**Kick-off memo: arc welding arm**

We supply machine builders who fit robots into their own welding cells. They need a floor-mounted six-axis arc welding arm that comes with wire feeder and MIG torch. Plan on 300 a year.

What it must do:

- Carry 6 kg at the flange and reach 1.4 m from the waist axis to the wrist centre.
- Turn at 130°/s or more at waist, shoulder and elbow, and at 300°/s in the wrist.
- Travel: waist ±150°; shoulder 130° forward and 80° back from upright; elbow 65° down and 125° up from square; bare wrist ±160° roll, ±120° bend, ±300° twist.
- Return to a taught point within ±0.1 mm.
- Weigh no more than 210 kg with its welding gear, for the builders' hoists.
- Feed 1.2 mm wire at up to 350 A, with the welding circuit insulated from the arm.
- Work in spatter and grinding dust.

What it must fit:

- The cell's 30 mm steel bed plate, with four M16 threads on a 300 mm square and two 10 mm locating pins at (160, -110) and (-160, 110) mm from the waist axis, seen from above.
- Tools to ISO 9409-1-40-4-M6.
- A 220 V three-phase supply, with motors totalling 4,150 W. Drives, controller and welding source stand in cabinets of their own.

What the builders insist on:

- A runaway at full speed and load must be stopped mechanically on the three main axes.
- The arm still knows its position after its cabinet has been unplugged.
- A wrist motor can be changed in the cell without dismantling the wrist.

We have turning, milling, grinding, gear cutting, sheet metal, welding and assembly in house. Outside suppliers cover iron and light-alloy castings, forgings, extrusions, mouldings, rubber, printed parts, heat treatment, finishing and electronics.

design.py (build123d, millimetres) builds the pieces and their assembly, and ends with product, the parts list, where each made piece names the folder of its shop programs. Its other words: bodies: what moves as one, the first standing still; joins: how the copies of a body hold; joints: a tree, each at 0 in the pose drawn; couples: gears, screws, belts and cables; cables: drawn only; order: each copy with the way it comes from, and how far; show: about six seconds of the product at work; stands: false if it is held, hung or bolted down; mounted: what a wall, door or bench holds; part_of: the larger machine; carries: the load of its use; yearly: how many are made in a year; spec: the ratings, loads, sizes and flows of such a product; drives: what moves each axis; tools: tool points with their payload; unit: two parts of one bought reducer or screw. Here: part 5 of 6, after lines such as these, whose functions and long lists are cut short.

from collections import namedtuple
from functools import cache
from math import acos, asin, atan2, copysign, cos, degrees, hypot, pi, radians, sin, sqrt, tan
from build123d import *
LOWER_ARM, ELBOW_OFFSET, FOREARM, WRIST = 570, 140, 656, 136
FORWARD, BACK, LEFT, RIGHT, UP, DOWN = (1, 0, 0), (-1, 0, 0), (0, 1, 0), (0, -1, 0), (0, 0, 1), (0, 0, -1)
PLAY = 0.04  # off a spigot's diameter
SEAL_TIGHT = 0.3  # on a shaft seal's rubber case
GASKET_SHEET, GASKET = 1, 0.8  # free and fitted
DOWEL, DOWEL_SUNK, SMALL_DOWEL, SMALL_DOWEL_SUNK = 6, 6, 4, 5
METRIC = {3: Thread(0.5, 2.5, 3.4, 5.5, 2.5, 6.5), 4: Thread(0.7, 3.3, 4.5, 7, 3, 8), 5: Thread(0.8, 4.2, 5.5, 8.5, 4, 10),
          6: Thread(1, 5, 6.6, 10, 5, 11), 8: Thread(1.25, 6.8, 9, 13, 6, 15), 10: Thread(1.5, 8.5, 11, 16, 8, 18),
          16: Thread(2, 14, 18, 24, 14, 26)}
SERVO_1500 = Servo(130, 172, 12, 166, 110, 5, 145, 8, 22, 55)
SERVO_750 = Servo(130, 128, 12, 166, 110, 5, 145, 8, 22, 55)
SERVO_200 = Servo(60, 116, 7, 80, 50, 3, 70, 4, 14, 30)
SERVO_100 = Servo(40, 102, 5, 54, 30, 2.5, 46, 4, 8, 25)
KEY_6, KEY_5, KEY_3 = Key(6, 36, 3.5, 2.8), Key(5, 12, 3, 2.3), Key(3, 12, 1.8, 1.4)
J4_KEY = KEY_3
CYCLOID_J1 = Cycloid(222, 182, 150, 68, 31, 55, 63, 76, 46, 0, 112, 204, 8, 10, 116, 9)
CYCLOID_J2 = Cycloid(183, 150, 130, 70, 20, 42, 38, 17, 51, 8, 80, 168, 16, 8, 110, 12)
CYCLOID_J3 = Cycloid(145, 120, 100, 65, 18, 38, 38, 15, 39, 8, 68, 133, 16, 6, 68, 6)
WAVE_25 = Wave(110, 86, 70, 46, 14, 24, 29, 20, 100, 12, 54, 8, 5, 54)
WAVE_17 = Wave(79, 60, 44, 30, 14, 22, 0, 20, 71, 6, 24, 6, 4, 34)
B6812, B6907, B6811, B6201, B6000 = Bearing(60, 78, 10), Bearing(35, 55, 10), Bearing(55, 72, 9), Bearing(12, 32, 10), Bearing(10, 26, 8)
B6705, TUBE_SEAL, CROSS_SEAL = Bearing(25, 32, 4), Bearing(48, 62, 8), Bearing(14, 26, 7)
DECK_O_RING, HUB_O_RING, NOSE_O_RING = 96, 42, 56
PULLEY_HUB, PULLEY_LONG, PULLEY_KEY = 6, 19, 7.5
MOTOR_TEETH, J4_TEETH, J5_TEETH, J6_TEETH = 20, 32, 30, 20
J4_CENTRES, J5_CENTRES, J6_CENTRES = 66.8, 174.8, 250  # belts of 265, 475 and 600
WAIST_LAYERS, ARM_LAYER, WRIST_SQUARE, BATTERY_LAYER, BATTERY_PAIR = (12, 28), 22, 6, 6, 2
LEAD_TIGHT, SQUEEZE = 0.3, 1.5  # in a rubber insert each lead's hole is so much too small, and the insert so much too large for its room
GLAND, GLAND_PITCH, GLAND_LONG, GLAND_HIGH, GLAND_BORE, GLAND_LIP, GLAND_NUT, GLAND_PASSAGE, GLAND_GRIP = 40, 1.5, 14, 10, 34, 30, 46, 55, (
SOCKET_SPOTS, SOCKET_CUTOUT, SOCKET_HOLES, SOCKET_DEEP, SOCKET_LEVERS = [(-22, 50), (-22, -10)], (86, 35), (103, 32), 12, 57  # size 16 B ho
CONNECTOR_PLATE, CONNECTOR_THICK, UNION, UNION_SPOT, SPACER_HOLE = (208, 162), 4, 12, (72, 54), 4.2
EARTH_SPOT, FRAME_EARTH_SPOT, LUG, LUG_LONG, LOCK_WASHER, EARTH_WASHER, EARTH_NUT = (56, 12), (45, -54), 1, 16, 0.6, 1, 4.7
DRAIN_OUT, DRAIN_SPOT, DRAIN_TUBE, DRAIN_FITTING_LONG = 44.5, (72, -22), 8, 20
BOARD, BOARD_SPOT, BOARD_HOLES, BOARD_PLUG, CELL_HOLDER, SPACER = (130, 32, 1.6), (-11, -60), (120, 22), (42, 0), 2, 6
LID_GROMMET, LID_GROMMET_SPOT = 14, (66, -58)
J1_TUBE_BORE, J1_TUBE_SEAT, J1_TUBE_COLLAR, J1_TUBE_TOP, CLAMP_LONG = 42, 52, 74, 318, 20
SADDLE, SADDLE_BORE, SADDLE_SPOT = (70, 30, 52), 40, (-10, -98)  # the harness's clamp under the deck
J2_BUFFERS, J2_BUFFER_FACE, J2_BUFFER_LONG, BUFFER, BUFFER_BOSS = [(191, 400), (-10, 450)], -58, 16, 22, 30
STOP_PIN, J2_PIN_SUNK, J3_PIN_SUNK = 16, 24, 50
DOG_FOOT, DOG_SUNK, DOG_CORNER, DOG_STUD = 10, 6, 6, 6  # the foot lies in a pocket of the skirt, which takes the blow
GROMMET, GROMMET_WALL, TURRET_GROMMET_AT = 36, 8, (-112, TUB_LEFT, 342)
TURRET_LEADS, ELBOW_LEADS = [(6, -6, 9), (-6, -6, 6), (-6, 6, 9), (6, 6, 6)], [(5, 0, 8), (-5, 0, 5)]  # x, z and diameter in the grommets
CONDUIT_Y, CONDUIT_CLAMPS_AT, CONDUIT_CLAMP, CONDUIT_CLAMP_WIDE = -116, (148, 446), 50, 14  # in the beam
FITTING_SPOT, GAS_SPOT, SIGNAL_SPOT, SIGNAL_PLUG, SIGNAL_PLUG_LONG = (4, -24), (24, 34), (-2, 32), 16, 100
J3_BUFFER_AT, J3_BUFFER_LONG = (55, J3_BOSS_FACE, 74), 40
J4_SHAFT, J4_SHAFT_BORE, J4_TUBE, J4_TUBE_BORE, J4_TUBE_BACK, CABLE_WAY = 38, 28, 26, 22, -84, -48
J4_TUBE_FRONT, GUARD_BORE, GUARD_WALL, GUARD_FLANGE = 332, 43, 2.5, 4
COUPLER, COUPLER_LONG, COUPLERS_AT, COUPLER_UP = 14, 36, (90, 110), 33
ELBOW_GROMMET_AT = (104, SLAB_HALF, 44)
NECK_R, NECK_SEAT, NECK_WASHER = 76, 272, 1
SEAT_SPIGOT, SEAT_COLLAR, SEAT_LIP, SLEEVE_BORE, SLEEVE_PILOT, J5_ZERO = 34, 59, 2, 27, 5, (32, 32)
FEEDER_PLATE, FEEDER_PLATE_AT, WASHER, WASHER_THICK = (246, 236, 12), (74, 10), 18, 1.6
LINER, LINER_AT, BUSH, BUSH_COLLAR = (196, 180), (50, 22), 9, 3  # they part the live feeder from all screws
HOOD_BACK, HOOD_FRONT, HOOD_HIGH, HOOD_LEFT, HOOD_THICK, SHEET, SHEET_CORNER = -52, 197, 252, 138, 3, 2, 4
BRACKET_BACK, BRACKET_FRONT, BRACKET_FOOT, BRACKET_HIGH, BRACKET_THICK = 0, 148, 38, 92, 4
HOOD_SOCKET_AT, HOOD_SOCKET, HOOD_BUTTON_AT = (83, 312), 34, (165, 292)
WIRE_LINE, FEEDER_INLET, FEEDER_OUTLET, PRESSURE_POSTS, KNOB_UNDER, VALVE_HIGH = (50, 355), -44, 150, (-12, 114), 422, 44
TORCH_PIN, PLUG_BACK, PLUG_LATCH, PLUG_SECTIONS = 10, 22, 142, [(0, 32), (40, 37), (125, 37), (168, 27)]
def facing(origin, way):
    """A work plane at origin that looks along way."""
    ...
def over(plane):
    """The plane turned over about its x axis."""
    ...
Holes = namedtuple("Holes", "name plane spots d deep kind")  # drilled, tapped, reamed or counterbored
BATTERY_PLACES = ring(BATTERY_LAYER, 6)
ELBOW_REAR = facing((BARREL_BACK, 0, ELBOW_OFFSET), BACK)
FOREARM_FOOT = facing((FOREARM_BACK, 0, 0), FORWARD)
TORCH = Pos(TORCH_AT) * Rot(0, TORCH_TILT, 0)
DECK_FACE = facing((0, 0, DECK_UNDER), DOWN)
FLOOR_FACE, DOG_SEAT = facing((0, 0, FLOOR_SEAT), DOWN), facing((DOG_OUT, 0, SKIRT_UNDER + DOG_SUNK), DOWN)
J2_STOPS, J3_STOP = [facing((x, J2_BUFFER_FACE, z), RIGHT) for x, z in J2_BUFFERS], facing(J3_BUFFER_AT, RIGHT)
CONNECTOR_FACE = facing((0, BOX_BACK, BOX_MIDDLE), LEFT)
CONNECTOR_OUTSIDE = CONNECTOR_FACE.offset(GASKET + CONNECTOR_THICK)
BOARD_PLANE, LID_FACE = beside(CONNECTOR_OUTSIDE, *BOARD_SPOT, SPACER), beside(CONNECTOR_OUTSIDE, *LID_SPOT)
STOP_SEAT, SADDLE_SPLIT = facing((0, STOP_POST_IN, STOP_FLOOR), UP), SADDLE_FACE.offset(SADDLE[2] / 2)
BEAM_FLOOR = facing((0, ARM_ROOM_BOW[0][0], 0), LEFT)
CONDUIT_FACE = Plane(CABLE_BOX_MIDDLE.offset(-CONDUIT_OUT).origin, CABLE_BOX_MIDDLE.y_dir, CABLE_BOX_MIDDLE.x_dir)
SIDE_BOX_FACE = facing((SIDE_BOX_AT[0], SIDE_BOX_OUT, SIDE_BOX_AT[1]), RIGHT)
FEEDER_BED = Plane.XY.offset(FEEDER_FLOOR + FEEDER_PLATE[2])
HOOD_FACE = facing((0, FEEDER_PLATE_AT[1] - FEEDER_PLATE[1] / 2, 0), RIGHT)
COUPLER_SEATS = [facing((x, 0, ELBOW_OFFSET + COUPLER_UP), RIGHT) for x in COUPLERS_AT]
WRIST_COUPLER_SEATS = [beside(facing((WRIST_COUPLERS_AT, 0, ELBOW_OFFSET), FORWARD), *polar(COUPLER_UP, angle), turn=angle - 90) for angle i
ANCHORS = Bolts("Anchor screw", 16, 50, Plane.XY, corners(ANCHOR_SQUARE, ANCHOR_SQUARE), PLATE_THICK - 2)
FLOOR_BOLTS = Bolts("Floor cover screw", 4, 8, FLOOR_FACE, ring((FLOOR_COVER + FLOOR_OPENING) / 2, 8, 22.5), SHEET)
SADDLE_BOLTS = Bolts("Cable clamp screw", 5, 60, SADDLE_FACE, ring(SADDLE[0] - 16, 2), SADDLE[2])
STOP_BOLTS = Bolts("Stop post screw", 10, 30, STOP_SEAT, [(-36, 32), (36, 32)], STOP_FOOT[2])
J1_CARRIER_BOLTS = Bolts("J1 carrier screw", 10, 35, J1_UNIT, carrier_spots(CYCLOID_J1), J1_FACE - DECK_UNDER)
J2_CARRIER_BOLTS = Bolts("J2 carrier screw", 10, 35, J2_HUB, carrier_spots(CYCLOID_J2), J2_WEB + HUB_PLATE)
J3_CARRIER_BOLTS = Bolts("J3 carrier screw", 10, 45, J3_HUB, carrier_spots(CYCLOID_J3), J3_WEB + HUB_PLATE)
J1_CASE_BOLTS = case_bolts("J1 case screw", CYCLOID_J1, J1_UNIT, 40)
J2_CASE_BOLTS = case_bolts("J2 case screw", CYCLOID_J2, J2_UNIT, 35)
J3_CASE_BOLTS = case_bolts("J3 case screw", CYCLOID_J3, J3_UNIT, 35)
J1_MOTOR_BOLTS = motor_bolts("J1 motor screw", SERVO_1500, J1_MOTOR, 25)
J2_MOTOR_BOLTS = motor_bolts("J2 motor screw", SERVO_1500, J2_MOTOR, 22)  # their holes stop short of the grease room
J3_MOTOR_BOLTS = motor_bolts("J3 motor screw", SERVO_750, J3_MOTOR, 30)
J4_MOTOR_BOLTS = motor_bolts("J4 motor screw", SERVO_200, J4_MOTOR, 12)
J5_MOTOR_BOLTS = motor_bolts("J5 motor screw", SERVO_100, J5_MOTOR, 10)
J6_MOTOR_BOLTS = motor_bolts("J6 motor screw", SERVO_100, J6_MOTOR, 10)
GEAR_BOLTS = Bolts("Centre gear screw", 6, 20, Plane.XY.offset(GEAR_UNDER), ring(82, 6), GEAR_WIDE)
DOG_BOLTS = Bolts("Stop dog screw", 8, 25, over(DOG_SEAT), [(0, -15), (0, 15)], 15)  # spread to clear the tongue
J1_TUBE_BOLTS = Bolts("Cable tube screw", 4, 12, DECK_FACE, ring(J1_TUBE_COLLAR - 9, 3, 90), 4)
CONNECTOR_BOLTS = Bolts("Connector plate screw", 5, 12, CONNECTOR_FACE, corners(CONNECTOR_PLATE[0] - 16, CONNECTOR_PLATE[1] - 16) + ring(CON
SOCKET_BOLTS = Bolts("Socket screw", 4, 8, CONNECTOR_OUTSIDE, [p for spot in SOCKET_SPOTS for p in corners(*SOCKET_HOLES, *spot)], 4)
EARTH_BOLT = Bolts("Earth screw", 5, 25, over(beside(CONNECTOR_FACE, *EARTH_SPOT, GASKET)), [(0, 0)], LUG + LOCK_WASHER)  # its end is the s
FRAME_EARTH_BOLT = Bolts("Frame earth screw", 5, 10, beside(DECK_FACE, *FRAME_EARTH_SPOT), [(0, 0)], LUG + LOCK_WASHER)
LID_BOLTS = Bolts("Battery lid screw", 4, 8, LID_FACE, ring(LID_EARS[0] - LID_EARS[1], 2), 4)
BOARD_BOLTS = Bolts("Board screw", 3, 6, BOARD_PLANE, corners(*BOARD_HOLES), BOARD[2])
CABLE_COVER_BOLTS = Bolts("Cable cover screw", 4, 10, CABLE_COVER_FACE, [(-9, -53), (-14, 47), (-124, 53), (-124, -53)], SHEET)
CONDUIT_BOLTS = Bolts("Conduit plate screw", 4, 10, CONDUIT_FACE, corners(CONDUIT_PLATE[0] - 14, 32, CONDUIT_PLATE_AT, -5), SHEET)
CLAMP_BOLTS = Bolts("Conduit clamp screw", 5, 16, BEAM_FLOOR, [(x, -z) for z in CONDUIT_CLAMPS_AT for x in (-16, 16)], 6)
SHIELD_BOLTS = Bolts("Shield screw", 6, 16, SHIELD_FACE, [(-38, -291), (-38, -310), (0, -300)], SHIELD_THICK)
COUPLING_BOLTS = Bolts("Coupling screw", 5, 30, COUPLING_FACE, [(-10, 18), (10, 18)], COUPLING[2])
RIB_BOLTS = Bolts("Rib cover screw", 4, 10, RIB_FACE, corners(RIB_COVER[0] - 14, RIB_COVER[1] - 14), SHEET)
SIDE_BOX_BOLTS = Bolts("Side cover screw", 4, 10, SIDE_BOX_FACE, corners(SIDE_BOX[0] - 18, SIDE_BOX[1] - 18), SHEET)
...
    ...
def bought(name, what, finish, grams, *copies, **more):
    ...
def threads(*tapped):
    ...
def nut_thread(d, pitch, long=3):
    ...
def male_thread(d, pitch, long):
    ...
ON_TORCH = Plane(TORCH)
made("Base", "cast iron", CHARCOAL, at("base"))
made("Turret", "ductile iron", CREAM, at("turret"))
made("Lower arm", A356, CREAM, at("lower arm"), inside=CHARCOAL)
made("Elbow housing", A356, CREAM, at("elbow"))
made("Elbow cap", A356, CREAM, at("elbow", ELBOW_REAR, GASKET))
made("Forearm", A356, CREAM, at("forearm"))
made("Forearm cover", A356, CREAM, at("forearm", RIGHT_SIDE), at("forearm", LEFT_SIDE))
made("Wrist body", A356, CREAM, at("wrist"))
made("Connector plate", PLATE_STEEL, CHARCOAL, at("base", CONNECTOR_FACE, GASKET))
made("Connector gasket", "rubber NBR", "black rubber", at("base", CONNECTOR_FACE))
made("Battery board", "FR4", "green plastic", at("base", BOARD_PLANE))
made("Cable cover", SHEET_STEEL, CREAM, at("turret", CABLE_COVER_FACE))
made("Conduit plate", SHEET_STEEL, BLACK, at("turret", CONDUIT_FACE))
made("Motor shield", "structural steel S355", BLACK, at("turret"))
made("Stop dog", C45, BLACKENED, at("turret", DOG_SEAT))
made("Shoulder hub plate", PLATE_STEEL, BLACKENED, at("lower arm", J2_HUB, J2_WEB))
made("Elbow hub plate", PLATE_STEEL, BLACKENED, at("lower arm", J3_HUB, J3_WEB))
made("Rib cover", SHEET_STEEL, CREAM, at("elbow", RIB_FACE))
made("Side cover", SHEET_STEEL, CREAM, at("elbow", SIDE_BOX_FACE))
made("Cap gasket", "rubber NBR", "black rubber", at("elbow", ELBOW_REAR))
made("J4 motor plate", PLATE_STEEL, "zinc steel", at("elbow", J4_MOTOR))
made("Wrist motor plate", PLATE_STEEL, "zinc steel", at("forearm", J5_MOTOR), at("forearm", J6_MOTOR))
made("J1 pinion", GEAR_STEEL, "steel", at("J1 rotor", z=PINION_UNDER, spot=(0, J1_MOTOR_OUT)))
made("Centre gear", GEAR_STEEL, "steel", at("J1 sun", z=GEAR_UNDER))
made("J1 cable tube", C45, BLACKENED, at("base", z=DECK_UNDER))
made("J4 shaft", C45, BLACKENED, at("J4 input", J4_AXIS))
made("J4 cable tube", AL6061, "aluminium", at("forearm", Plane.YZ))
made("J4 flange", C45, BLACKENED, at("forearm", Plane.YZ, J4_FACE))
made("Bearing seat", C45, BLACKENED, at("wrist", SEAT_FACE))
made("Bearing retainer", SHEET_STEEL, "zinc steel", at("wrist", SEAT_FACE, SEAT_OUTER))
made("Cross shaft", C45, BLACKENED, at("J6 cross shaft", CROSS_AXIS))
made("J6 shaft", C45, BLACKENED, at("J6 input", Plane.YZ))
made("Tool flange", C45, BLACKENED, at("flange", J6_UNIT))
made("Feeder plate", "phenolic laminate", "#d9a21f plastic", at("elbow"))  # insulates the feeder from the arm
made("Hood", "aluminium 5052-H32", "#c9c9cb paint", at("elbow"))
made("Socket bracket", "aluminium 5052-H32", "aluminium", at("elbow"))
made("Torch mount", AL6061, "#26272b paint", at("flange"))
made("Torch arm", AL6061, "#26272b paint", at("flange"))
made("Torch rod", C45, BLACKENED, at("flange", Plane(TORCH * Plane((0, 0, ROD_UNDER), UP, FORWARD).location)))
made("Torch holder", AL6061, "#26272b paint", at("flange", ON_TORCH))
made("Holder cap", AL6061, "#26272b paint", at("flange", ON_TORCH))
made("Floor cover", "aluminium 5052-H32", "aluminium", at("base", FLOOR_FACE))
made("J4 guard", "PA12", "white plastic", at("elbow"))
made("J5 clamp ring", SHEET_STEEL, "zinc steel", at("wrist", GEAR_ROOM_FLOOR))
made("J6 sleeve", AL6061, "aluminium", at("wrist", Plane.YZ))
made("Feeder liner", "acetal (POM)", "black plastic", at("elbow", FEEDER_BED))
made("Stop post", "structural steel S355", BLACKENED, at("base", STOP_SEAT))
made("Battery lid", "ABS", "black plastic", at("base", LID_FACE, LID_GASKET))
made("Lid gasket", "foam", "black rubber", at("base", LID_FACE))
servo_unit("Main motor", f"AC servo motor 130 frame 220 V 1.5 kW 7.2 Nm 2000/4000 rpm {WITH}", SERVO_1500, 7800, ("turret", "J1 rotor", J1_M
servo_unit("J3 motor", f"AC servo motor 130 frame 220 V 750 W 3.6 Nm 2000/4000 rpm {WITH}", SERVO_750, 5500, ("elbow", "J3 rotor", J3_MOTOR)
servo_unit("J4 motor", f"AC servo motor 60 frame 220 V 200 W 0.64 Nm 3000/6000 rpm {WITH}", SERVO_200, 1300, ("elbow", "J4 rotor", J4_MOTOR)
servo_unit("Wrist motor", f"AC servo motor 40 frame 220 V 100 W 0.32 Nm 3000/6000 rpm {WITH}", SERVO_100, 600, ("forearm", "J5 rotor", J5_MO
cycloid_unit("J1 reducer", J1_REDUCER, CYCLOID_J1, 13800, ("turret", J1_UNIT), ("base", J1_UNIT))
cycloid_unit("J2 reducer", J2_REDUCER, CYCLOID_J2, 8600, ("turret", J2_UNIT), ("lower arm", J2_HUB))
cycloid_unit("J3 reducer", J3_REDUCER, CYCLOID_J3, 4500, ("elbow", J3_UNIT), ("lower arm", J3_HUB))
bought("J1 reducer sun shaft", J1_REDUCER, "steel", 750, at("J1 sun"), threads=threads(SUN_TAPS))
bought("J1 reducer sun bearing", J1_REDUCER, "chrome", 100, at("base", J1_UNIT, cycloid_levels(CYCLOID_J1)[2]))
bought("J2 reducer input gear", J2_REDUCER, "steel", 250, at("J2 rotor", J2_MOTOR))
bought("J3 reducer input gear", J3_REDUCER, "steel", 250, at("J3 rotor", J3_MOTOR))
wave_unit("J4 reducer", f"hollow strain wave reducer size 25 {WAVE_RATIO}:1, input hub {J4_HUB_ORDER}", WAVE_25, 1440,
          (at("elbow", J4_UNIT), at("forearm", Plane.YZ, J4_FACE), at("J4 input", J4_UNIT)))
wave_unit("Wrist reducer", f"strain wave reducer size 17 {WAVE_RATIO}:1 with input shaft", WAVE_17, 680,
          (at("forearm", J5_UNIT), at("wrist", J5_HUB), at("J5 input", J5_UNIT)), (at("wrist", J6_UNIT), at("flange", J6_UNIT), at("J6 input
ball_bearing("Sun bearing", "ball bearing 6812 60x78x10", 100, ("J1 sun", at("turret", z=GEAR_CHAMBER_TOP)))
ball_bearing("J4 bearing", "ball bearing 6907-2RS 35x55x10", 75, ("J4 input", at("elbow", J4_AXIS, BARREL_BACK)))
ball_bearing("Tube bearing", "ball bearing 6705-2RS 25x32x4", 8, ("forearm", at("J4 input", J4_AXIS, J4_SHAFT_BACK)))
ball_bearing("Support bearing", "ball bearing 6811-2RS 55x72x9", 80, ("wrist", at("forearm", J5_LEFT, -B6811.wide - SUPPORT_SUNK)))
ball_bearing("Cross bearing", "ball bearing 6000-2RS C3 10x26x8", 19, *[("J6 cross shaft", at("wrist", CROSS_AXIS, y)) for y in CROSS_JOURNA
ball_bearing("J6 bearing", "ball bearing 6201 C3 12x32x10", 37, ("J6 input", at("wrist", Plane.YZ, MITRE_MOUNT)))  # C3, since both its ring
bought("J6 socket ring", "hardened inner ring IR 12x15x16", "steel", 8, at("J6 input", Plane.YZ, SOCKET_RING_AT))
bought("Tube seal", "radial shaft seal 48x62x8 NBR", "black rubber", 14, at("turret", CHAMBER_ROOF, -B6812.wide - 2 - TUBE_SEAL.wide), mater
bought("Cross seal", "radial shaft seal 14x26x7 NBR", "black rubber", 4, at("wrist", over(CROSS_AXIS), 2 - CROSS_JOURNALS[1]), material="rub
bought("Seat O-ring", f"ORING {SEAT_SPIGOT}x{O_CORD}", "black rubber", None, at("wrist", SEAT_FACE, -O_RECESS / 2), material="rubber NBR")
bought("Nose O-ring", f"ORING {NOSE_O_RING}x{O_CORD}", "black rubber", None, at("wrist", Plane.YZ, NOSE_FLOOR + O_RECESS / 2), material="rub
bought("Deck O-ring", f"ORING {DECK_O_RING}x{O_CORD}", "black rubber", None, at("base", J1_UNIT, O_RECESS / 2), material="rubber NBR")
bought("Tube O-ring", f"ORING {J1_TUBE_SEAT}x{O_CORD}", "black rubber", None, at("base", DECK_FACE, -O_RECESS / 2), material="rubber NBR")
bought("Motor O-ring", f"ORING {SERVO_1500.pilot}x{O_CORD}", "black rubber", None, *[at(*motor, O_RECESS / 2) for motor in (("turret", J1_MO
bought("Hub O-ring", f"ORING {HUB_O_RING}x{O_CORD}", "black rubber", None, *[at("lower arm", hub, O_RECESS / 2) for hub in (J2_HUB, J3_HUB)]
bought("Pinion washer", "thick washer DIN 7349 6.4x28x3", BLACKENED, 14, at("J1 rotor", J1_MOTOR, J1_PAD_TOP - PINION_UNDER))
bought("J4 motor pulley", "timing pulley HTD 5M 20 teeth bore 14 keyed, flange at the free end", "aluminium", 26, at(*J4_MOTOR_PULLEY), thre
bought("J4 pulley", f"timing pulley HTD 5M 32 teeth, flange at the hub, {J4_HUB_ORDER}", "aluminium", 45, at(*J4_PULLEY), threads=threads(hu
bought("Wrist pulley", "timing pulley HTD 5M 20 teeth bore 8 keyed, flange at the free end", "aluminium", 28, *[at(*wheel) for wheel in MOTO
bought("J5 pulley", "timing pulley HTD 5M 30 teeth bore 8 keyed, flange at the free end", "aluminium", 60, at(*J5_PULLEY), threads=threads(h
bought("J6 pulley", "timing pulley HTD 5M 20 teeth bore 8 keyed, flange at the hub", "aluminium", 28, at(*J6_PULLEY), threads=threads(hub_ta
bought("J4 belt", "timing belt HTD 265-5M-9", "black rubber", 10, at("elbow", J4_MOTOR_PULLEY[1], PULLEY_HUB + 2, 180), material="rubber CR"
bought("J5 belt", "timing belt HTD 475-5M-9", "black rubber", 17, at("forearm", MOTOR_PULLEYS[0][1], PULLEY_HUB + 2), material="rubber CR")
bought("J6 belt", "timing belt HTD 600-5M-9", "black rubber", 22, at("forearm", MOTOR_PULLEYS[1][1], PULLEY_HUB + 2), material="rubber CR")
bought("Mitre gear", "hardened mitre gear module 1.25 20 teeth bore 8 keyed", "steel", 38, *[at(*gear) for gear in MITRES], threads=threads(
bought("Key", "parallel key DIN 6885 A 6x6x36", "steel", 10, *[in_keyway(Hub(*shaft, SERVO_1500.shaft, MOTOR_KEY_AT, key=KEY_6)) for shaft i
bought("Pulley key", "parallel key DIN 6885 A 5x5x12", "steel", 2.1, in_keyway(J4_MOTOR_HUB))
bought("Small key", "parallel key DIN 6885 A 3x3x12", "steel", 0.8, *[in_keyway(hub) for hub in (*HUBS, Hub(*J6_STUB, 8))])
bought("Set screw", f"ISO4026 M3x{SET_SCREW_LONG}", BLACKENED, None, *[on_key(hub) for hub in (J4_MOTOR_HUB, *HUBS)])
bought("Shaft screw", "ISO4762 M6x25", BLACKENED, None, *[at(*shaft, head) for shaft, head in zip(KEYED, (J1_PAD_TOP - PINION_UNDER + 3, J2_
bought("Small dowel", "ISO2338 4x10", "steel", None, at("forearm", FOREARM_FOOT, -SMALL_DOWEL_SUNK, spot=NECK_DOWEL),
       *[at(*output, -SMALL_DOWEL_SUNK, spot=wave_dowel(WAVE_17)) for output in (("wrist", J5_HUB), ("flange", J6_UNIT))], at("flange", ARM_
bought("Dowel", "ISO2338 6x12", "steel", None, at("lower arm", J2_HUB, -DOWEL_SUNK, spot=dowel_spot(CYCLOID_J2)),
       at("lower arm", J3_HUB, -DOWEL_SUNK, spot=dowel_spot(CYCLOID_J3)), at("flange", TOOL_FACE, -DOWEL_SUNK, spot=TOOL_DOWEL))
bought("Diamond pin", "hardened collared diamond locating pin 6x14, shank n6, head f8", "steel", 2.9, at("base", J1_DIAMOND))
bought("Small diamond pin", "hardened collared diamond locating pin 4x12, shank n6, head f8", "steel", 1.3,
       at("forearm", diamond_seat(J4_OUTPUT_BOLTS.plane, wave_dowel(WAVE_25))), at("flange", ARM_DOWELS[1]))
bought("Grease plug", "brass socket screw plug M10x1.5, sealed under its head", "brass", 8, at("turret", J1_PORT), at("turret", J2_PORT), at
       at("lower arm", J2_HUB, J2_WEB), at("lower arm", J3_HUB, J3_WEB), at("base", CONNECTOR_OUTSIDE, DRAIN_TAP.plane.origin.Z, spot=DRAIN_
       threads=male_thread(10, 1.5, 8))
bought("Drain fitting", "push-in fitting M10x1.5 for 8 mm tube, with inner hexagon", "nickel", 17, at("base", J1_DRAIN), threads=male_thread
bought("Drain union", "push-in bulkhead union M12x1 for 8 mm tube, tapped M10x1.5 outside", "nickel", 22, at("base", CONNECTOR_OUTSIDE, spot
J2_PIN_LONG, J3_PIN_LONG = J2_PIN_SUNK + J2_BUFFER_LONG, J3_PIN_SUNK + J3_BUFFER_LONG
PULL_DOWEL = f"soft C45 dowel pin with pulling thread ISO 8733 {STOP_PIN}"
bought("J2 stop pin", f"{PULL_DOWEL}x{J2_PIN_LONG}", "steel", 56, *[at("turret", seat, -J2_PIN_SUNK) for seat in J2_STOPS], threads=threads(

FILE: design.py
bought("J3 stop pin", f"{PULL_DOWEL}x{J3_PIN_LONG}", "steel", 135, at("elbow", J3_STOP, -J3_PIN_SUNK), threads=threads(pulling_thread(J3_PIN_LONG)))
bought("J2 buffer", "polyurethane buffer sleeve 22x16", "#6b3f2a plastic", 4, *[at("turret", seat) for seat in J2_STOPS], material="TPU")
bought("J3 buffer", "polyurethane buffer sleeve 22x40", "#6b4a2a plastic", 9, at("elbow", J3_STOP), material="TPU")
bought("Dog buffer", "polyurethane stop buffer 20x10 with M6 stud", "#3a322a plastic", 7, *[at("turret", Plane(DOG_SEAT.location * flank.location)) for flank in DOG_FLANKS],
       material="TPU", threads=male_thread(DOG_STUD, METRIC[DOG_STUD].pitch, 7))
bought("Grommet", "slit rubber grommet 36 for a wall of 8, four leads", "black rubber", 14, at("turret", facing(TURRET_GROMMET_AT, LEFT)), material="rubber NBR")
bought("Elbow grommet", "slit rubber grommet 36 for a wall of 8, two leads", "black rubber", 16, at("elbow", facing(ELBOW_GROMMET_AT, LEFT)), material="rubber NBR")
bought("Battery grommet", "slit rubber grommet 14 for a wall of 4, six leads", "black rubber", 2, at("base", CONNECTOR_OUTSIDE, spot=LID_GROMMET_SPOT), material="rubber NBR")
bought("J1 cable clamp", f"half of a block clamp {SADDLE_BORE}", "black plastic", 36, at("base", over(SADDLE_SPLIT)), at("base", SADDLE_SPLIT), material="PA6")
bought("Clamp insert", f"slit rubber multi-cable insert {SADDLE_BORE} for leads of 2 x 9, 8, 4 x 6 and 7 x 5", "black rubber", 38, on_harness(len(SERVICE_LOOP)), material="rubber NBR")
bought("Gland insert", f"slit rubber multi-cable insert {GLAND_BORE} for leads of 8, 2 x 6 and 7 x 5", "black rubber", 11,
       *[on_harness(stop - 2, SQUEEZE / 2) for stop in (len(SERVICE_LOOP + WAIST_RUN + TURRET_RUN), len(HARNESS))], material="rubber NBR")
bought("Conduit clamp", "latching conduit clamp NW36 with holding rib and two brass M5 inserts", "black plastic", 18, *[at("lower arm", BEAM_FLOOR, spot=(0, -z)) for z in CONDUIT_CLAMPS_AT],
       material="PA6", threads=threads(CLAMP_TAPS))
bought("Tube bush", "press-in cable bush for a bore of 42", "black plastic", 6, at("base", DECK_FACE, 4), at("base", z=J1_TUBE_TOP), material="PA6")
bought("Lead coupler", "keyed in-line servo lead connector, snap-in", "black plastic", 8, *[at("elbow", seat) for seat in COUPLER_SEATS + WRIST_COUPLER_SEATS], material="PA6")
bought("Wire coupling", "insulating coupling block for 8 mm welding wire conduit", "white plastic", 48, at("turret"), material="PA6")
bought("J4 cable clamp", "split rubber cable clamp 22 for four leads of 5", "black rubber", 8, at("forearm", Plane.YZ, J4_TUBE_FRONT), at("elbow", ELBOW_REAR, spot=(CABLE_WAY, 0)), material="rubber NBR")
bought("Power socket", "heavy-duty bulkhead socket size 16 B, 40 poles 16 A 400 V", "grey paint", 260, at("base", CONNECTOR_OUTSIDE, spot=SOCKET_SPOTS[0]))
bought("Signal socket", "heavy-duty bulkhead socket size 16 B, 72 poles 10 A", "grey paint", 240, at("base", CONNECTOR_OUTSIDE, spot=SOCKET_SPOTS[1]))
bought("Earth lug", "crimp ring terminal M5 4 mm2", "nickel", 1.2, at("base", EARTH_BOLT.plane), at("base", FRAME_EARTH_BOLT.plane))
# The first nut locks the earth stud and stays on. The cell's lug goes between the two plain washers, under the second; the faces under them are masked from the paint.
STUD_WASHERS = [LOCK_WASHER + EARTH_NUT + k * EARTH_WASHER for k in range(3)]
bought("Earth nut", "ISO4032 M5", "zinc steel", None, *[at("base", CONNECTOR_OUTSIDE, z + LOCK_WASHER, spot=EARTH_SPOT) for z in (0, STUD_WASHERS[2])])
bought("Earth washer", "ISO7089 M5", "zinc steel", None, *[at("base", CONNECTOR_OUTSIDE, z, spot=EARTH_SPOT) for z in STUD_WASHERS[:2]])
bought("Lock washer", "serrated lock washer DIN 6798 A 5.3", "zinc steel", 0.3, *[at("base", bolt.plane, LUG) for bolt in (EARTH_BOLT, FRAME_EARTH_BOLT)],
       *[at("base", CONNECTOR_OUTSIDE, z, spot=EARTH_SPOT) for z in (0, STUD_WASHERS[2])])
bought("Spacer", f"STANDOFF M3x{SPACER + CONNECTOR_THICK}", "zinc steel", None, *[at("base", BOARD_PLANE, -SPACER - CONNECTOR_THICK, spot=spot) for spot in BOARD_BOLTS.spots])
bought("Hose union", "push-in bulkhead union M12x1 for 8 mm hose outside and 6 mm inside", "nickel", 16, at("base", CONNECTOR_OUTSIDE, spot=UNION_SPOT), at("elbow", SIDE_BOX_FACE, SHEET, spot=GAS_SPOT),
       threads=male_thread(UNION, 1, 8))
bought("Signal plug", "circular connector 7 poles M16x1 with plug", "chrome", 60, at("elbow", SIDE_BOX_FACE, SHEET, spot=SIGNAL_SPOT), threads=male_thread(SIGNAL_PLUG, 1, 8))
GLAND_THREAD = male_thread(GLAND, GLAND_PITCH, GLAND_LONG)
bought("Conduit gland", "straight conduit fitting NW36 M40x1.5 with cable gland", "black plastic", 20, at("turret", GLAND_SEAT), material="PA6", threads=GLAND_THREAD)
bought("Conduit elbow", "elbow conduit fitting NW36 M40x1.5 with cable gland", "black plastic", 70, at("elbow", ELBOW_SEAT), material="PA6", threads=GLAND_THREAD)
bought("Gland nut", "cable gland cap nut M40x1.5", "black plastic", 11, at("turret", over(CONDUIT_FACE)), at("elbow", over(ELBOW_SEAT), SHEET), material="PA6", threads=nut_thread(GLAND, GLAND_PITCH, GLAND_NUT_DEEP))
bought("Welding socket", "insulated welding cable panel socket 400 A M34x1", "chrome", 150, at("elbow", HOOD_FACE, HOOD_THICK, spot=HOOD_SOCKET_AT), threads=male_thread(HOOD_SOCKET, 1, 11))
bought("Inch button", "wire inch push button M8x0.75 24 V", "chrome", 8, at("elbow", HOOD_FACE, HOOD_THICK, spot=HOOD_BUTTON_AT), threads=male_thread(8, 0.75, 8))
bought("Union nut", "lock nut M12x1", "nickel", 3, at("base", CONNECTOR_FACE, GASKET - 3, spot=UNION_SPOT), at("elbow", SIDE_BOX_FACE, -3, spot=GAS_SPOT),
       at("base", CONNECTOR_FACE, GASKET - 3, spot=DRAIN_SPOT), threads=nut_thread(UNION, 1))
bought("Plug nut", "lock nut M16x1", "nickel", 3, at("elbow", SIDE_BOX_FACE, -3, spot=SIGNAL_SPOT), threads=nut_thread(SIGNAL_PLUG, 1))
bought("Socket nut", "lock nut M34x1", "nickel", 13, at("elbow", HOOD_FACE, -BRACKET_THICK - 3, spot=HOOD_SOCKET_AT), threads=nut_thread(HOOD_SOCKET, 1))
bought("Button nut", "lock nut M8x0.75", "nickel", 1.3, at("elbow", HOOD_FACE, -3, spot=HOOD_BUTTON_AT), threads=nut_thread(8, 0.75))
bought("Plate washer", "wide washer ISO 7093 M6", "zinc steel", 2.8, *[at("elbow", FEEDER_PLATE_BOLTS.plane, FEEDER_PLATE_BOLTS.grip - WASHER_THICK, spot=spot) for spot in FEEDER_PLATE_BOLTS.spots])
bought("Forearm washer", "ISO7089 M5", "zinc steel", None, *[at("forearm", FOREARM_FOOT, NECK_BOLTS.grip - NECK_WASHER, spot=spot) for spot in NECK_BOLTS.spots])
bought("Feeder bush", "insulating shoulder bush for M6", "black plastic", 1, *[at("elbow", FEEDER_BED, FEEDER_BOLTS.grip - BUSH_COLLAR, spot=spot) for spot in FEEDER_BOLTS.spots], material="PA6-GF30")

FEEDER, VALVE, MIG_TORCH, TORCH_LEAD = "four-roll wire feeder 24 V 80 W", "gas solenoid valve 24 V 6 W", "air-cooled robot MIG torch 350 A, 40 degree neck", "torch cable plug 350 A with kink guard"
ON_NOZZLE = Plane(TORCH * NOZZLE_AXIS.location)
SLEEVE_START = WIRE_AXIS.offset(FEEDER_OUTLET + PLUG_BACK + PLUG_SECTIONS[-1][0])
POST_THREADS = [{**thread, "male": True} for thread in threads(Holes("post", Plane.XY.offset(KNOB_UNDER + POST_THREAD_LONG), POST_TOPS, POST_THREAD, POST_THREAD_LONG, "tapped"))]
bought("Feeder body", FEEDER, "dark grey paint", 3600, at("elbow"), threads=threads(ROLL_PLATE_BOLTS.tapped()))
bought("Feeder head", FEEDER, "aluminium", 1100, at("elbow"), threads=POST_THREADS + threads(Holes("outlet", WIRE_AXIS.offset(FEEDER_OUTLET), [(0, 0)], TORCH_PIN, 16, "tapped")))
bought("Pressure knob", FEEDER, "black plastic", 15, *[at("elbow", z=KNOB_UNDER, spot=spot) for spot in POST_TOPS], threads=threads(KNOB_TAP))
bought("Gas valve", VALVE, "black plastic", 90, at("elbow", VALVE_BOLTS.plane))
bought("Gas valve coil", VALVE, "#b5172c plastic", 40, at("elbow", VALVE_BOLTS.plane))
bought("Torch pin", TORCH_LEAD, "brass", 70, at("elbow", WIRE_AXIS, FEEDER_OUTLET), threads=male_thread(TORCH_PIN, METRIC[TORCH_PIN].pitch, 14))
bought("Torch plug", TORCH_LEAD, "#b01c38 plastic", 220, at("elbow", WIRE_AXIS, FEEDER_OUTLET))
bought("Cable sleeve", TORCH_LEAD, "black rubber", 30, at("elbow", SLEEVE_START))
bought("Torch body", MIG_TORCH, "black plastic", 260, at("flange", ON_TORCH))
bought("Torch insulator", MIG_TORCH, "black plastic", 12, at("flange", ON_TORCH))
bought("Torch nut", MIG_TORCH, "brass", 70, at("flange", ON_TORCH))
bought("Torch neck", MIG_TORCH, "black plastic", 110, at("flange", ON_TORCH))
bought("Nozzle insulator", MIG_TORCH, "#b5302c plastic", 3, at("flange", ON_NOZZLE))
bought("Gas diffuser", MIG_TORCH, "brass", 60, at("flange", ON_NOZZLE))
bought("Contact tip", MIG_TORCH, "copper", 12, at("flange", ON_NOZZLE))
bought("Nozzle", MIG_TORCH, "chrome", 70, at("flange", ON_NOZZLE))

# ---------------------------------------------------------------- Screws, by the body that they ride on
SCREWS = {
    "base": [ANCHORS, FLOOR_BOLTS, SADDLE_BOLTS, J1_CARRIER_BOLTS, J1_TUBE_BOLTS, CONNECTOR_BOLTS, SOCKET_BOLTS, EARTH_BOLT, FRAME_EARTH_BOLT, BOARD_BOLTS, LID_BOLTS, STOP_BOLTS],
    "turret": [J1_CASE_BOLTS, J2_CASE_BOLTS, J1_MOTOR_BOLTS, J2_MOTOR_BOLTS, DOG_BOLTS, CABLE_COVER_BOLTS, CONDUIT_BOLTS, SHIELD_BOLTS, COUPLING_BOLTS],
    "J1 sun": [GEAR_BOLTS],
    "lower arm": [J2_CARRIER_BOLTS, J3_CARRIER_BOLTS, CLAMP_BOLTS],
    "elbow": [J3_CASE_BOLTS, J3_MOTOR_BOLTS, J4_CASE_BOLTS, GUARD_BOLTS, J4_MOTOR_BOLTS, J4_PLATE_BOLTS, CAP_BOLTS, RIB_BOLTS, SIDE_BOX_BOLTS,
              FEEDER_PLATE_BOLTS, FEEDER_BOLTS, ROLL_PLATE_BOLTS, VALVE_BOLTS, BRACKET_BOLTS, HOOD_BOLTS],
    "forearm": [J4_OUTPUT_BOLTS, NECK_BOLTS, J5_CASE_BOLTS, J5_MOTOR_BOLTS, J6_MOTOR_BOLTS, J5_PLATE_BOLTS, J6_PLATE_BOLTS, RIGHT_COVER_BOLTS, LEFT_COVER_BOLTS],
    "wrist": [J5_OUTPUT_BOLTS, SEAT_BOLTS, J6_CASE_BOLTS, VENT_BOLTS],
    "flange": [J6_OUTPUT_BOLTS, TOOL_BOLTS, TORCH_ARM_BOLTS, *[bolts.on(Plane(TORCH * bolts.plane.location)) for bolts in (EYE_BOLT, HOLDER_BOLT, HOLDER_BOLTS)]]}
for carrier_body, joints in SCREWS.items():
    for joint in joints:
        plated = carrier_body in ("lower arm", "forearm") or any(word in joint.name.lower() for word in ("cover", "earth"))
        bought(joint.name, f"{joint.standard} M{joint.size}x{joint.long}", "zinc steel" if plated else BLACKENED, None, *[(carrier_body, FRAMES[carrier_body] * head) for head in joint.heads()])
PIECES[ANCHORS.name]["hosted"] = True  # they go into the cell's bed plate


def placed(name, piece):
    return [place * piece for _, place in COPIES[name]]


def screws(bolts):
    return placed(bolts.name, {"ISO4762": cap_screw, "ISO7380": button_screw}[bolts.standard](bolts.size, bolts.long))


if __name__ == "__main__":
    assembly = Compound(children=[
        *placed("Base", make_base()),  # Base
        *placed("Turret", make_turret()),  # Turret
        *placed("Lower arm", make_lower_arm()),  # Lower arm
        *placed("Elbow housing", make_elbow_housing()),  # Elbow housing
        *placed("Elbow cap", make_elbow_cap()),  # Elbow cap
        *placed("Forearm", make_forearm()),  # Forearm
        *placed("Forearm cover", make_forearm_cover()),  # Forearm cover
        *placed("Wrist body", make_wrist_body()),  # Wrist body
        *placed("Connector plate", make_connector_plate()),  # Connector plate
        *placed("Connector gasket", make_connector_gasket()),  # Connector gasket
        *placed("Battery board", make_battery_board()),  # Battery board
        *placed("Cable cover", make_cable_cover()),  # Cable cover
        *placed("Conduit plate", make_conduit_plate()),  # Conduit plate
        *placed("Motor shield", make_motor_shield()),  # Motor shield
        *placed("Stop dog", make_stop_dog()),  # Stop dog
        *placed("Shoulder hub plate", make_shoulder_hub_plate()),  # Shoulder hub plate
        *placed("Elbow hub plate", make_elbow_hub_plate()),  # Elbow hub plate
        *placed("Rib cover", make_rib_cover()),  # Rib cover
        *placed("Side cover", make_side_cover()),  # Side cover
        *placed("Cap gasket", make_cap_gasket()),  # Cap gasket
        *placed("J4 motor plate", make_j4_motor_plate()),  # J4 motor plate
        *placed("Wrist motor plate", make_wrist_motor_plate()),  # Wrist motor plate
        *placed("J1 pinion", make_j1_pinion()),  # J1 pinion
        *placed("Centre gear", make_centre_gear()),  # Centre gear
        *placed("J1 cable tube", make_j1_cable_tube()),  # J1 cable tube
        *placed("J4 shaft", make_j4_shaft()),  # J4 shaft
        *placed("J4 cable tube", make_j4_cable_tube()),  # J4 cable tube
        *placed("J4 flange", make_j4_flange()),  # J4 flange
        *placed("Bearing seat", make_bearing_seat()),  # Bearing seat
        *placed("Bearing retainer", make_bearing_retainer()),  # Bearing retainer
        *placed("Cross shaft", make_cross_shaft()),  # Cross shaft
        *placed("J6 shaft", make_j6_shaft()),  # J6 shaft
        *placed("Tool flange", make_tool_flange()),  # Tool flange
        *placed("Feeder plate", make_feeder_plate()),  # Feeder plate
        *placed("Hood", make_hood()),  # Hood
        *placed("Socket bracket", make_socket_bracket()),  # Socket bracket
        *placed("Torch mount", make_torch_mount()),  # Torch mount
        *placed("Torch arm", make_torch_arm()),  # Torch arm
        *placed("Torch rod", make_torch_rod()),  # Torch rod
        *placed("Torch holder", make_torch_holder()),  # Torch holder
        *placed("Holder cap", make_holder_cap()),  # Holder cap
        *placed("Floor cover", make_floor_cover()),  # Floor cover
        *placed("J4 guard", make_j4_guard()),  # J4 guard
        *placed("J5 clamp ring", make_j5_clamp_ring()),  # J5 clamp ring
        *placed("J6 sleeve", make_j6_sleeve()),  # J6 sleeve
        *placed("Feeder liner", make_feeder_liner()),  # Feeder liner
        *placed("Stop post", make_stop_post()),  # Stop post
        *placed("Battery lid", make_battery_lid()),  # Battery lid
        *placed("Lid gasket", make_lid_gasket()),  # Lid gasket
        *placed("Main motor housing", servo_housing(SERVO_1500)),  # Main motor housing
        *placed("Main motor stator", servo_stator(SERVO_1500)),  # Main motor stator
        *placed("Main motor brake", servo_brake(SERVO_1500)),  # Main motor brake
        *placed("Main motor encoder", servo_encoder(SERVO_1500)),  # Main motor encoder
        *placed("Main motor bearing", servo_bearing(SERVO_1500)),  # Main motor bearing
        *placed("Main motor rotor", servo_rotor(SERVO_1500)),  # Main motor rotor
        *placed("J3 motor housing", servo_housing(SERVO_750)),  # J3 motor housing
        *placed("J3 motor stator", servo_stator(SERVO_750)),  # J3 motor stator
        *placed("J3 motor brake", servo_brake(SERVO_750)),  # J3 motor brake
        *placed("J3 motor encoder", servo_encoder(SERVO_750)),  # J3 motor encoder
        *placed("J3 motor bearing", servo_bearing(SERVO_750)),  # J3 motor bearing
        *placed("J3 motor rotor", servo_rotor(SERVO_750)),  # J3 motor rotor
        *placed("J4 motor housing", servo_housing(SERVO_200)),  # J4 motor housing
        *placed("J4 motor stator", servo_stator(SERVO_200)),  # J4 motor stator
        *placed("J4 motor brake", servo_brake(SERVO_200)),  # J4 motor brake
        *placed("J4 motor encoder", servo_encoder(SERVO_200)),  # J4 motor encoder
        *placed("J4 motor bearing", servo_bearing(SERVO_200)),  # J4 motor bearing
        *placed("J4 motor rotor", servo_rotor(SERVO_200)),  # J4 motor rotor
        *placed("Wrist motor housing", servo_housing(SERVO_100)),  # Wrist motor housing
        *placed("Wrist motor stator", servo_stator(SERVO_100)),  # Wrist motor stator
        *placed("Wrist motor brake", servo_brake(SERVO_100)),  # Wrist motor brake
        *placed("Wrist motor encoder", servo_encoder(SERVO_100)),  # Wrist motor encoder

        *placed("Wrist motor bearing", servo_bearing(SERVO_100)),  # Wrist motor bearing
        *placed("Wrist motor rotor", servo_rotor(SERVO_100)),  # Wrist motor rotor
        *placed("J1 reducer case", cycloid_case(CYCLOID_J1)),  # J1 reducer case
        *placed("J1 reducer carrier", cycloid_carrier(CYCLOID_J1)),  # J1 reducer carrier
        *placed("J1 reducer main bearing", cycloid_bearing(CYCLOID_J1)),  # J1 reducer main bearing
        *placed("J1 reducer disc", cycloid_disc(CYCLOID_J1)),  # J1 reducer disc
        *placed("J1 reducer crank", cycloid_crank(CYCLOID_J1)),  # J1 reducer crank
        *placed("J1 reducer lip seal", cycloid_seal(CYCLOID_J1)),  # J1 reducer lip seal
        *placed("J1 reducer O-ring", cycloid_o_ring(CYCLOID_J1)),  # J1 reducer O-ring
        *placed("J2 reducer case", cycloid_case(CYCLOID_J2)),  # J2 reducer case
        *placed("J2 reducer carrier", cycloid_carrier(CYCLOID_J2)),  # J2 reducer carrier
        *placed("J2 reducer main bearing", cycloid_bearing(CYCLOID_J2)),  # J2 reducer main bearing
        *placed("J2 reducer disc", cycloid_disc(CYCLOID_J2)),  # J2 reducer disc
        *placed("J2 reducer crank", cycloid_crank(CYCLOID_J2)),  # J2 reducer crank
        *placed("J2 reducer lip seal", cycloid_seal(CYCLOID_J2)),  # J2 reducer lip seal
        *placed("J2 reducer O-ring", cycloid_o_ring(CYCLOID_J2)),  # J2 reducer O-ring
        *placed("J3 reducer case", cycloid_case(CYCLOID_J3)),  # J3 reducer case
        *placed("J3 reducer carrier", cycloid_carrier(CYCLOID_J3)),  # J3 reducer carrier
        *placed("J3 reducer main bearing", cycloid_bearing(CYCLOID_J3)),  # J3 reducer main bearing
        *placed("J3 reducer disc", cycloid_disc(CYCLOID_J3)),  # J3 reducer disc
        *placed("J3 reducer crank", cycloid_crank(CYCLOID_J3)),  # J3 reducer crank
        *placed("J3 reducer lip seal", cycloid_seal(CYCLOID_J3)),  # J3 reducer lip seal
        *placed("J3 reducer O-ring", cycloid_o_ring(CYCLOID_J3)),  # J3 reducer O-ring
        *placed("J1 reducer sun shaft", make_j1_sun_shaft()),  # J1 reducer sun shaft
        *placed("J1 reducer sun bearing", plain_ring(B6812.outside, B6812.bore + PLAY, 0, B6812.wide)),  # J1 reducer sun bearing
        *placed("J2 reducer input gear", input_gear(CYCLOID_J2, J2_PINION_END)),  # J2 reducer input gear
        *placed("J3 reducer input gear", input_gear(CYCLOID_J3, J3_PINION_END)),  # J3 reducer input gear
        *placed("J4 reducer circular spline", wave_case(WAVE_25)),  # J4 reducer circular spline
        *placed("J4 reducer crossed roller bearing", wave_bearing(WAVE_25)),  # J4 reducer crossed roller bearing
        *placed("J4 reducer flexspline", wave_flexspline(WAVE_25)),  # J4 reducer flexspline
        *placed("J4 reducer wave generator", wave_generator(WAVE_25)),  # J4 reducer wave generator
        *placed("Wrist reducer circular spline", wave_case(WAVE_17)),  # Wrist reducer circular spline
        *placed("Wrist reducer crossed roller bearing", wave_bearing(WAVE_17)),  # Wrist reducer crossed roller bearing
        *placed("Wrist reducer flexspline", wave_flexspline(WAVE_17)),  # Wrist reducer flexspline
        *placed("Wrist reducer wave generator", wave_generator(WAVE_17)),  # Wrist reducer wave generator
        *placed("Sun bearing inner ring", ring_with_balls(B6812)),  # Sun bearing inner ring
        *placed("Sun bearing outer ring", grooved_ring(B6812)),  # Sun bearing outer ring
        *placed("J4 bearing inner ring", ring_with_balls(B6907)),  # J4 bearing inner ring
        *placed("J4 bearing outer ring", grooved_ring(B6907)),  # J4 bearing outer ring
        *placed("Tube bearing inner ring", ring_with_balls(B6705)),  # Tube bearing inner ring
        *placed("Tube bearing outer ring", grooved_ring(B6705)),  # Tube bearing outer ring
        *placed("Support bearing inner ring", ring_with_balls(B6811)),  # Support bearing inner ring
        *placed("Support bearing outer ring", grooved_ring(B6811)),  # Support bearing outer ring
        *placed("Cross bearing inner ring", ring_with_balls(B6000)),  # Cross bearing inner ring
        *placed("Cross bearing outer ring", grooved_ring(B6000)),  # Cross bearing outer ring
        *placed("J6 socket ring", plain_ring(SOCKET_RING.outside, SOCKET_RING.bore, 0, SOCKET_RING.wide)),  # J6 socket ring
        *placed("J6 bearing inner ring", inner_ring(B6201)),  # J6 bearing inner ring
        *placed("J6 bearing outer ring", outer_ring(B6201)),  # J6 bearing outer ring
        *placed("Tube seal", lip_seal(TUBE_SEAL, SEAL_TIGHT)),  # Tube seal
        *placed("Cross seal", lip_seal(CROSS_SEAL, SEAL_TIGHT)),  # Cross seal
        *placed("Seat O-ring", o_ring(SEAT_SPIGOT)),  # Seat O-ring
        *placed("Nose O-ring", o_ring(NOSE_O_RING)),  # Nose O-ring
        *placed("Deck O-ring", o_ring(DECK_O_RING)),  # Deck O-ring
        *placed("Tube O-ring", o_ring(J1_TUBE_SEAT)),  # Tube O-ring
        *placed("Motor O-ring", o_ring(SERVO_1500.pilot)),  # Motor O-ring
        *placed("Hub O-ring", o_ring(HUB_O_RING)),  # Hub O-ring
        *placed("Key", parallel_key(KEY_6)),  # Key
        *placed("Pulley key", parallel_key(KEY_5)),  # Pulley key
        *placed("Small key", parallel_key(KEY_3)),  # Small key
        *placed("Pinion washer", plain_ring(28, 6.4, 0, 3)),  # Pinion washer
        *placed("J4 motor pulley", pulley(MOTOR_TEETH, SERVO_200.shaft, PULLEY_LONG - 1, KEY_5)),  # J4 motor pulley
        *placed("J4 pulley", pulley(J4_TEETH, B6907.bore, PULLEY_HUB, J4_KEY)),  # J4 pulley
        *placed("Wrist pulley", pulley(MOTOR_TEETH, SERVO_100.shaft, PULLEY_LONG - 1)),  # Wrist pulley
        *placed("J5 pulley", pulley(J5_TEETH, SERVO_100.shaft, PULLEY_LONG - 1)),  # J5 pulley
        *placed("J6 pulley", pulley(J6_TEETH, SERVO_100.shaft, PULLEY_HUB)),  # J6 pulley
        *placed("J4 belt", belt(J4_TEETH, J4_CENTRES)),  # J4 belt
        *placed("J5 belt", belt(J5_TEETH, J5_CENTRES)),  # J5 belt
        *placed("J6 belt", belt(J6_TEETH, J6_CENTRES)),  # J6 belt
        *placed("Mitre gear", make_mitre_gear()),  # Mitre gear
        *placed("Set screw", make_set_screw()),  # Set screw
        *placed("Shaft screw", cap_screw(SHAFT_TAP.d, 25)),  # Shaft screw
        *placed("Dowel", dowel(DOWEL, 2 * DOWEL_SUNK)),  # Dowel
        *placed("Small dowel", dowel(SMALL_DOWEL, 2 * SMALL_DOWEL_SUNK)),  # Small dowel
        *placed("Diamond pin", diamond_pin(DOWEL, DOWEL_SUNK)),  # Diamond pin
        *placed("Small diamond pin", diamond_pin(SMALL_DOWEL, SMALL_DOWEL_SUNK)),  # Small diamond pin
        *placed("Grease plug", make_grease_plug()),  # Grease plug
        *placed("Drain fitting", make_drain_fitting()),  # Drain fitting
        *placed("Drain union", make_drain_union()),  # Drain union
        *placed("J2 stop pin", stop_pin(J2_PIN_LONG)),  # J2 stop pin
        *placed("J3 stop pin", stop_pin(J3_PIN_LONG)),  # J3 stop pin
        *placed("J2 buffer", buffer(J2_BUFFER_LONG)),  # J2 buffer
        *placed("J3 buffer", buffer(J3_BUFFER_LONG)),  # J3 buffer
        *placed("Dog buffer", make_dog_buffer()),  # Dog buffer
        *placed("Grommet", grommet(TURRET_LEADS)),  # Grommet
        *placed("Elbow grommet", grommet(ELBOW_LEADS)),  # Elbow grommet
        *placed("Battery grommet", grommet([(*spot, BATTERY_PAIR) for spot in BATTERY_PLACES], LID_GROMMET, CONNECTOR_THICK)),  # Battery grommet
        *placed("J1 cable clamp", make_j1_cable_clamp()),  # J1 cable clamp
        *placed("Clamp insert", make_clamp_insert()),  # Clamp insert
        *placed("Gland insert", make_gland_insert()),  # Gland insert
        *placed("Gland nut", make_gland_nut()),  # Gland nut
        *placed("Conduit clamp", make_conduit_clamp()),  # Conduit clamp
        *placed("J4 cable clamp", make_j4_cable_clamp()),  # J4 cable clamp
        *placed("Tube bush", make_tube_bush()),  # Tube bush
        *placed("Lead coupler", make_lead_coupler()),  # Lead coupler
        *placed("Wire coupling", make_wire_coupling()),  # Wire coupling
        *placed("Power socket", make_socket()),  # Power socket
        *placed("Signal socket", make_socket()),  # Signal socket
        *placed("Earth lug", make_earth_lug()),  # Earth lug
        *placed("Earth nut", nut(5, 8, EARTH_NUT)),  # Earth nut
        *placed("Earth washer", plain_ring(10, 5.3, 0, EARTH_WASHER)),  # Earth washer
        *placed("Lock washer", make_lock_washer()),  # Lock washer
        *placed("Spacer", make_spacer()),  # Spacer
        *placed("Hose union", make_union()),  # Hose union
        *placed("Signal plug", make_signal_plug()),  # Signal plug
        *placed("Conduit gland", make_conduit_gland()),  # Conduit gland
        *placed("Conduit elbow", make_conduit_elbow()),  # Conduit elbow
        *placed("Welding socket", make_welding_socket()),  # Welding socket
        *placed("Inch button", make_inch_button()),  # Inch button
        *placed("Union nut", nut(UNION, 16)),  # Union nut
        *placed("Plug nut", nut(SIGNAL_PLUG, 20)),  # Plug nut
        *placed("Socket nut", nut(HOOD_SOCKET, 41)),  # Socket nut
        *placed("Button nut", nut(8, 11)),  # Button nut
        *placed("Plate washer", plain_ring(WASHER, 6.4, 0, WASHER_THICK)),  # Plate washer
        *placed("Forearm washer", plain_ring(10, 5.3, 0, NECK_WASHER)),  # Forearm washer
        *placed("Feeder bush", make_feeder_bush()),  # Feeder bush
        *placed("Feeder body", make_feeder_body()),  # Feeder body
        *placed("Feeder head", make_feeder_head()),  # Feeder head
        *placed("Pressure knob", make_pressure_knob()),  # Pressure knob
        *placed("Gas valve", make_gas_valve()),  # Gas valve
        *placed("Gas valve coil", make_valve_coil()),  # Gas valve coil
        *placed("Torch pin", make_torch_pin()),  # Torch pin
        *placed("Torch plug", make_torch_plug()),  # Torch plug
        *placed("Cable sleeve", make_cable_sleeve()),  # Cable sleeve
        *placed("Torch body", make_torch_body()),  # Torch body
        *placed("Torch insulator", make_torch_insulator()),  # Torch insulator
        *placed("Torch nut", make_torch_nut()),  # Torch nut
        *placed("Torch neck", make_torch_neck()),  # Torch neck
        *placed("Nozzle insulator", make_nozzle_insulator()),  # Nozzle insulator
        *placed("Gas diffuser", make_gas_diffuser()),  # Gas diffuser
        *placed("Contact tip", make_contact_tip()),  # Contact tip
        *placed("Nozzle", make_nozzle()),  # Nozzle
        *screws(ANCHORS),  # Anchor screw
        *screws(FLOOR_BOLTS),  # Floor cover screw
        *screws(SADDLE_BOLTS),  # Cable clamp screw
        *screws(J1_CARRIER_BOLTS),  # J1 carrier screw
        *screws(J1_TUBE_BOLTS),  # Cable tube screw
        *screws(CONNECTOR_BOLTS),  # Connector plate screw
        *screws(SOCKET_BOLTS),  # Socket screw
        *screws(EARTH_BOLT),  # Earth screw
        *screws(FRAME_EARTH_BOLT),  # Frame earth screw
        *screws(BOARD_BOLTS),  # Board screw
        *screws(LID_BOLTS),  # Battery lid screw
        *screws(STOP_BOLTS),  # Stop post screw
        *screws(CLAMP_BOLTS),  # Conduit clamp screw
        *screws(J1_CASE_BOLTS),  # J1 case screw
        *screws(J2_CASE_BOLTS),  # J2 case screw
        *screws(J1_MOTOR_BOLTS),  # J1 motor screw
        *screws(J2_MOTOR_BOLTS),  # J2 motor screw
        *screws(DOG_BOLTS),  # Stop dog screw
        *screws(CABLE_COVER_BOLTS),  # Cable cover screw
        *screws(CONDUIT_BOLTS),  # Conduit plate screw
        *screws(SHIELD_BOLTS),  # Shield screw
        *screws(COUPLING_BOLTS),  # Coupling screw
        *screws(GEAR_BOLTS),  # Centre gear screw
        *screws(J2_CARRIER_BOLTS),  # J2 carrier screw
        *screws(J3_CARRIER_BOLTS),  # J3 carrier screw
        *screws(J3_CASE_BOLTS),  # J3 case screw
        *screws(J3_MOTOR_BOLTS),  # J3 motor screw
        *screws(J4_CASE_BOLTS),  # J4 case screw
        *screws(GUARD_BOLTS),  # Guard screw
        *screws(J4_MOTOR_BOLTS),  # J4 motor screw
        *screws(J4_PLATE_BOLTS),  # J4 plate screw
        *screws(CAP_BOLTS),  # Elbow cap screw
        *screws(RIB_BOLTS),  # Rib cover screw
        *screws(SIDE_BOX_BOLTS),  # Side cover screw
        *screws(FEEDER_PLATE_BOLTS),  # Feeder plate screw
        *screws(FEEDER_BOLTS),  # Feeder screw
        *screws(ROLL_PLATE_BOLTS),  # Roll plate screw
        *screws(VALVE_BOLTS),  # Gas valve screw
        *screws(BRACKET_BOLTS),  # Bracket screw
        *screws(HOOD_BOLTS),  # Hood screw
        *screws(J4_OUTPUT_BOLTS),  # J4 output screw
        *screws(NECK_BOLTS),  # Forearm screw
        *screws(J5_CASE_BOLTS),  # J5 case screw
        *screws(J5_MOTOR_BOLTS),  # J5 motor screw
        *screws(J6_MOTOR_BOLTS),  # J6 motor screw
        *screws(J5_PLATE_BOLTS),  # J5 plate screw
        *screws(J6_PLATE_BOLTS),  # J6 plate screw
        *screws(RIGHT_COVER_BOLTS),  # Right cover screw
        *screws(LEFT_COVER_BOLTS),  # Left cover screw
        *screws(J5_OUTPUT_BOLTS),  # J5 output screw
        *screws(SEAT_BOLTS),  # Bearing seat screw
        *screws(J6_CASE_BOLTS),  # J6 case screw
        *screws(VENT_BOLTS),  # Grease screw
        *screws(J6_OUTPUT_BOLTS),  # J6 output screw
        *screws(TOOL_BOLTS),  # Torch mount screw
        *screws(TORCH_ARM_BOLTS),  # Torch arm screw
        *screws(EYE_BOLT),  # Rod screw
        *screws(HOLDER_BOLT),  # Holder screw
        *screws(HOLDER_BOLTS),  # Holder cap screw
    ])

# ================================================================ Order of assembly
def every(name):
    return [f"{name}-{k + 1}" for k in range(len(COPIES[name]))]


def unit(name, number=1, of=1):
    """The copies that make up one bought unit."""
    parts = [every(part) for part in PIECES if part.startswith(name + " ") and part.split()[-1] not in ("screw", "pulley", "plate")]
    return [copy for copies in parts for copy in copies[(number - 1) * len(copies) // of:number * len(copies) // of]]


def put(copies, body=None, side=None, travel=60):
    step = {"put": [copies] if isinstance(copies, str) else copies}
    return {**step, "from": way(body, side), "travel": travel} if body else step


def drive_in(bolts):
    place = COPIES[bolts.name][0][1]
    return put(every(bolts.name), "base", Plane(place).z_dir, bolts.long + 2)


def along_axis(name, number=1, travel=20):
    """Puts a copy in against its own z axis; with a negative travel, along it."""
    return put(f"{name}-{number}", "base", Plane(COPIES[name][number - 1][1]).z_dir * copysign(1, travel), abs(travel))


def group(name, *steps):
    return {"group": name, "steps": list(steps)}


def by_side_window(copy, seat):
    """A coupler comes in by the side box, round the J4 guard, and back into its eye."""
    _, y, z = seat.origin
    return {"put": [copy], "path": [way("elbow", leg) for leg in ((COUPLER_LONG / 2 + 6, 0, 0), (0, -38 - y, 0), (22, 0, 0), (0, 0, ELBOW_OFFSET - z), (0, -100, 0))]}


def with_belt(joint, wheel, body, side):
    """The motor's pulley goes on with the belt round it."""
    return [group(f"{joint} belt", put(wheel), along_axis(f"{joint} belt", 1, -20)), put(f"@{joint} belt", body, side, 30)]


def wrist_motor_steps(number, joint, side, motor_bolts, plate_bolts):
    return [group(f"{joint} motor", put(unit("Wrist motor", number, 2)), along_axis("Wrist motor plate", number, 40), drive_in(motor_bolts),
                  along_axis("Small key", 2 + number), *with_belt(joint, f"Wrist pulley-{number}", "forearm", side), along_axis("Set screw", 3 + number, 10)),
            put(f"@{joint} motor", "forearm", side, 130), drive_in(plate_bolts)]


# The base stands on an open trestle until it is anchored. The input gears of J2 and J3 go in and out on their motors; they are listed with their reducers
ORDER = [
    put("Base-1"), put(["Diamond pin-1", "Deck O-ring-1"], "base", UP), along_axis("Stop post", 1, 80), drive_in(STOP_BOLTS),
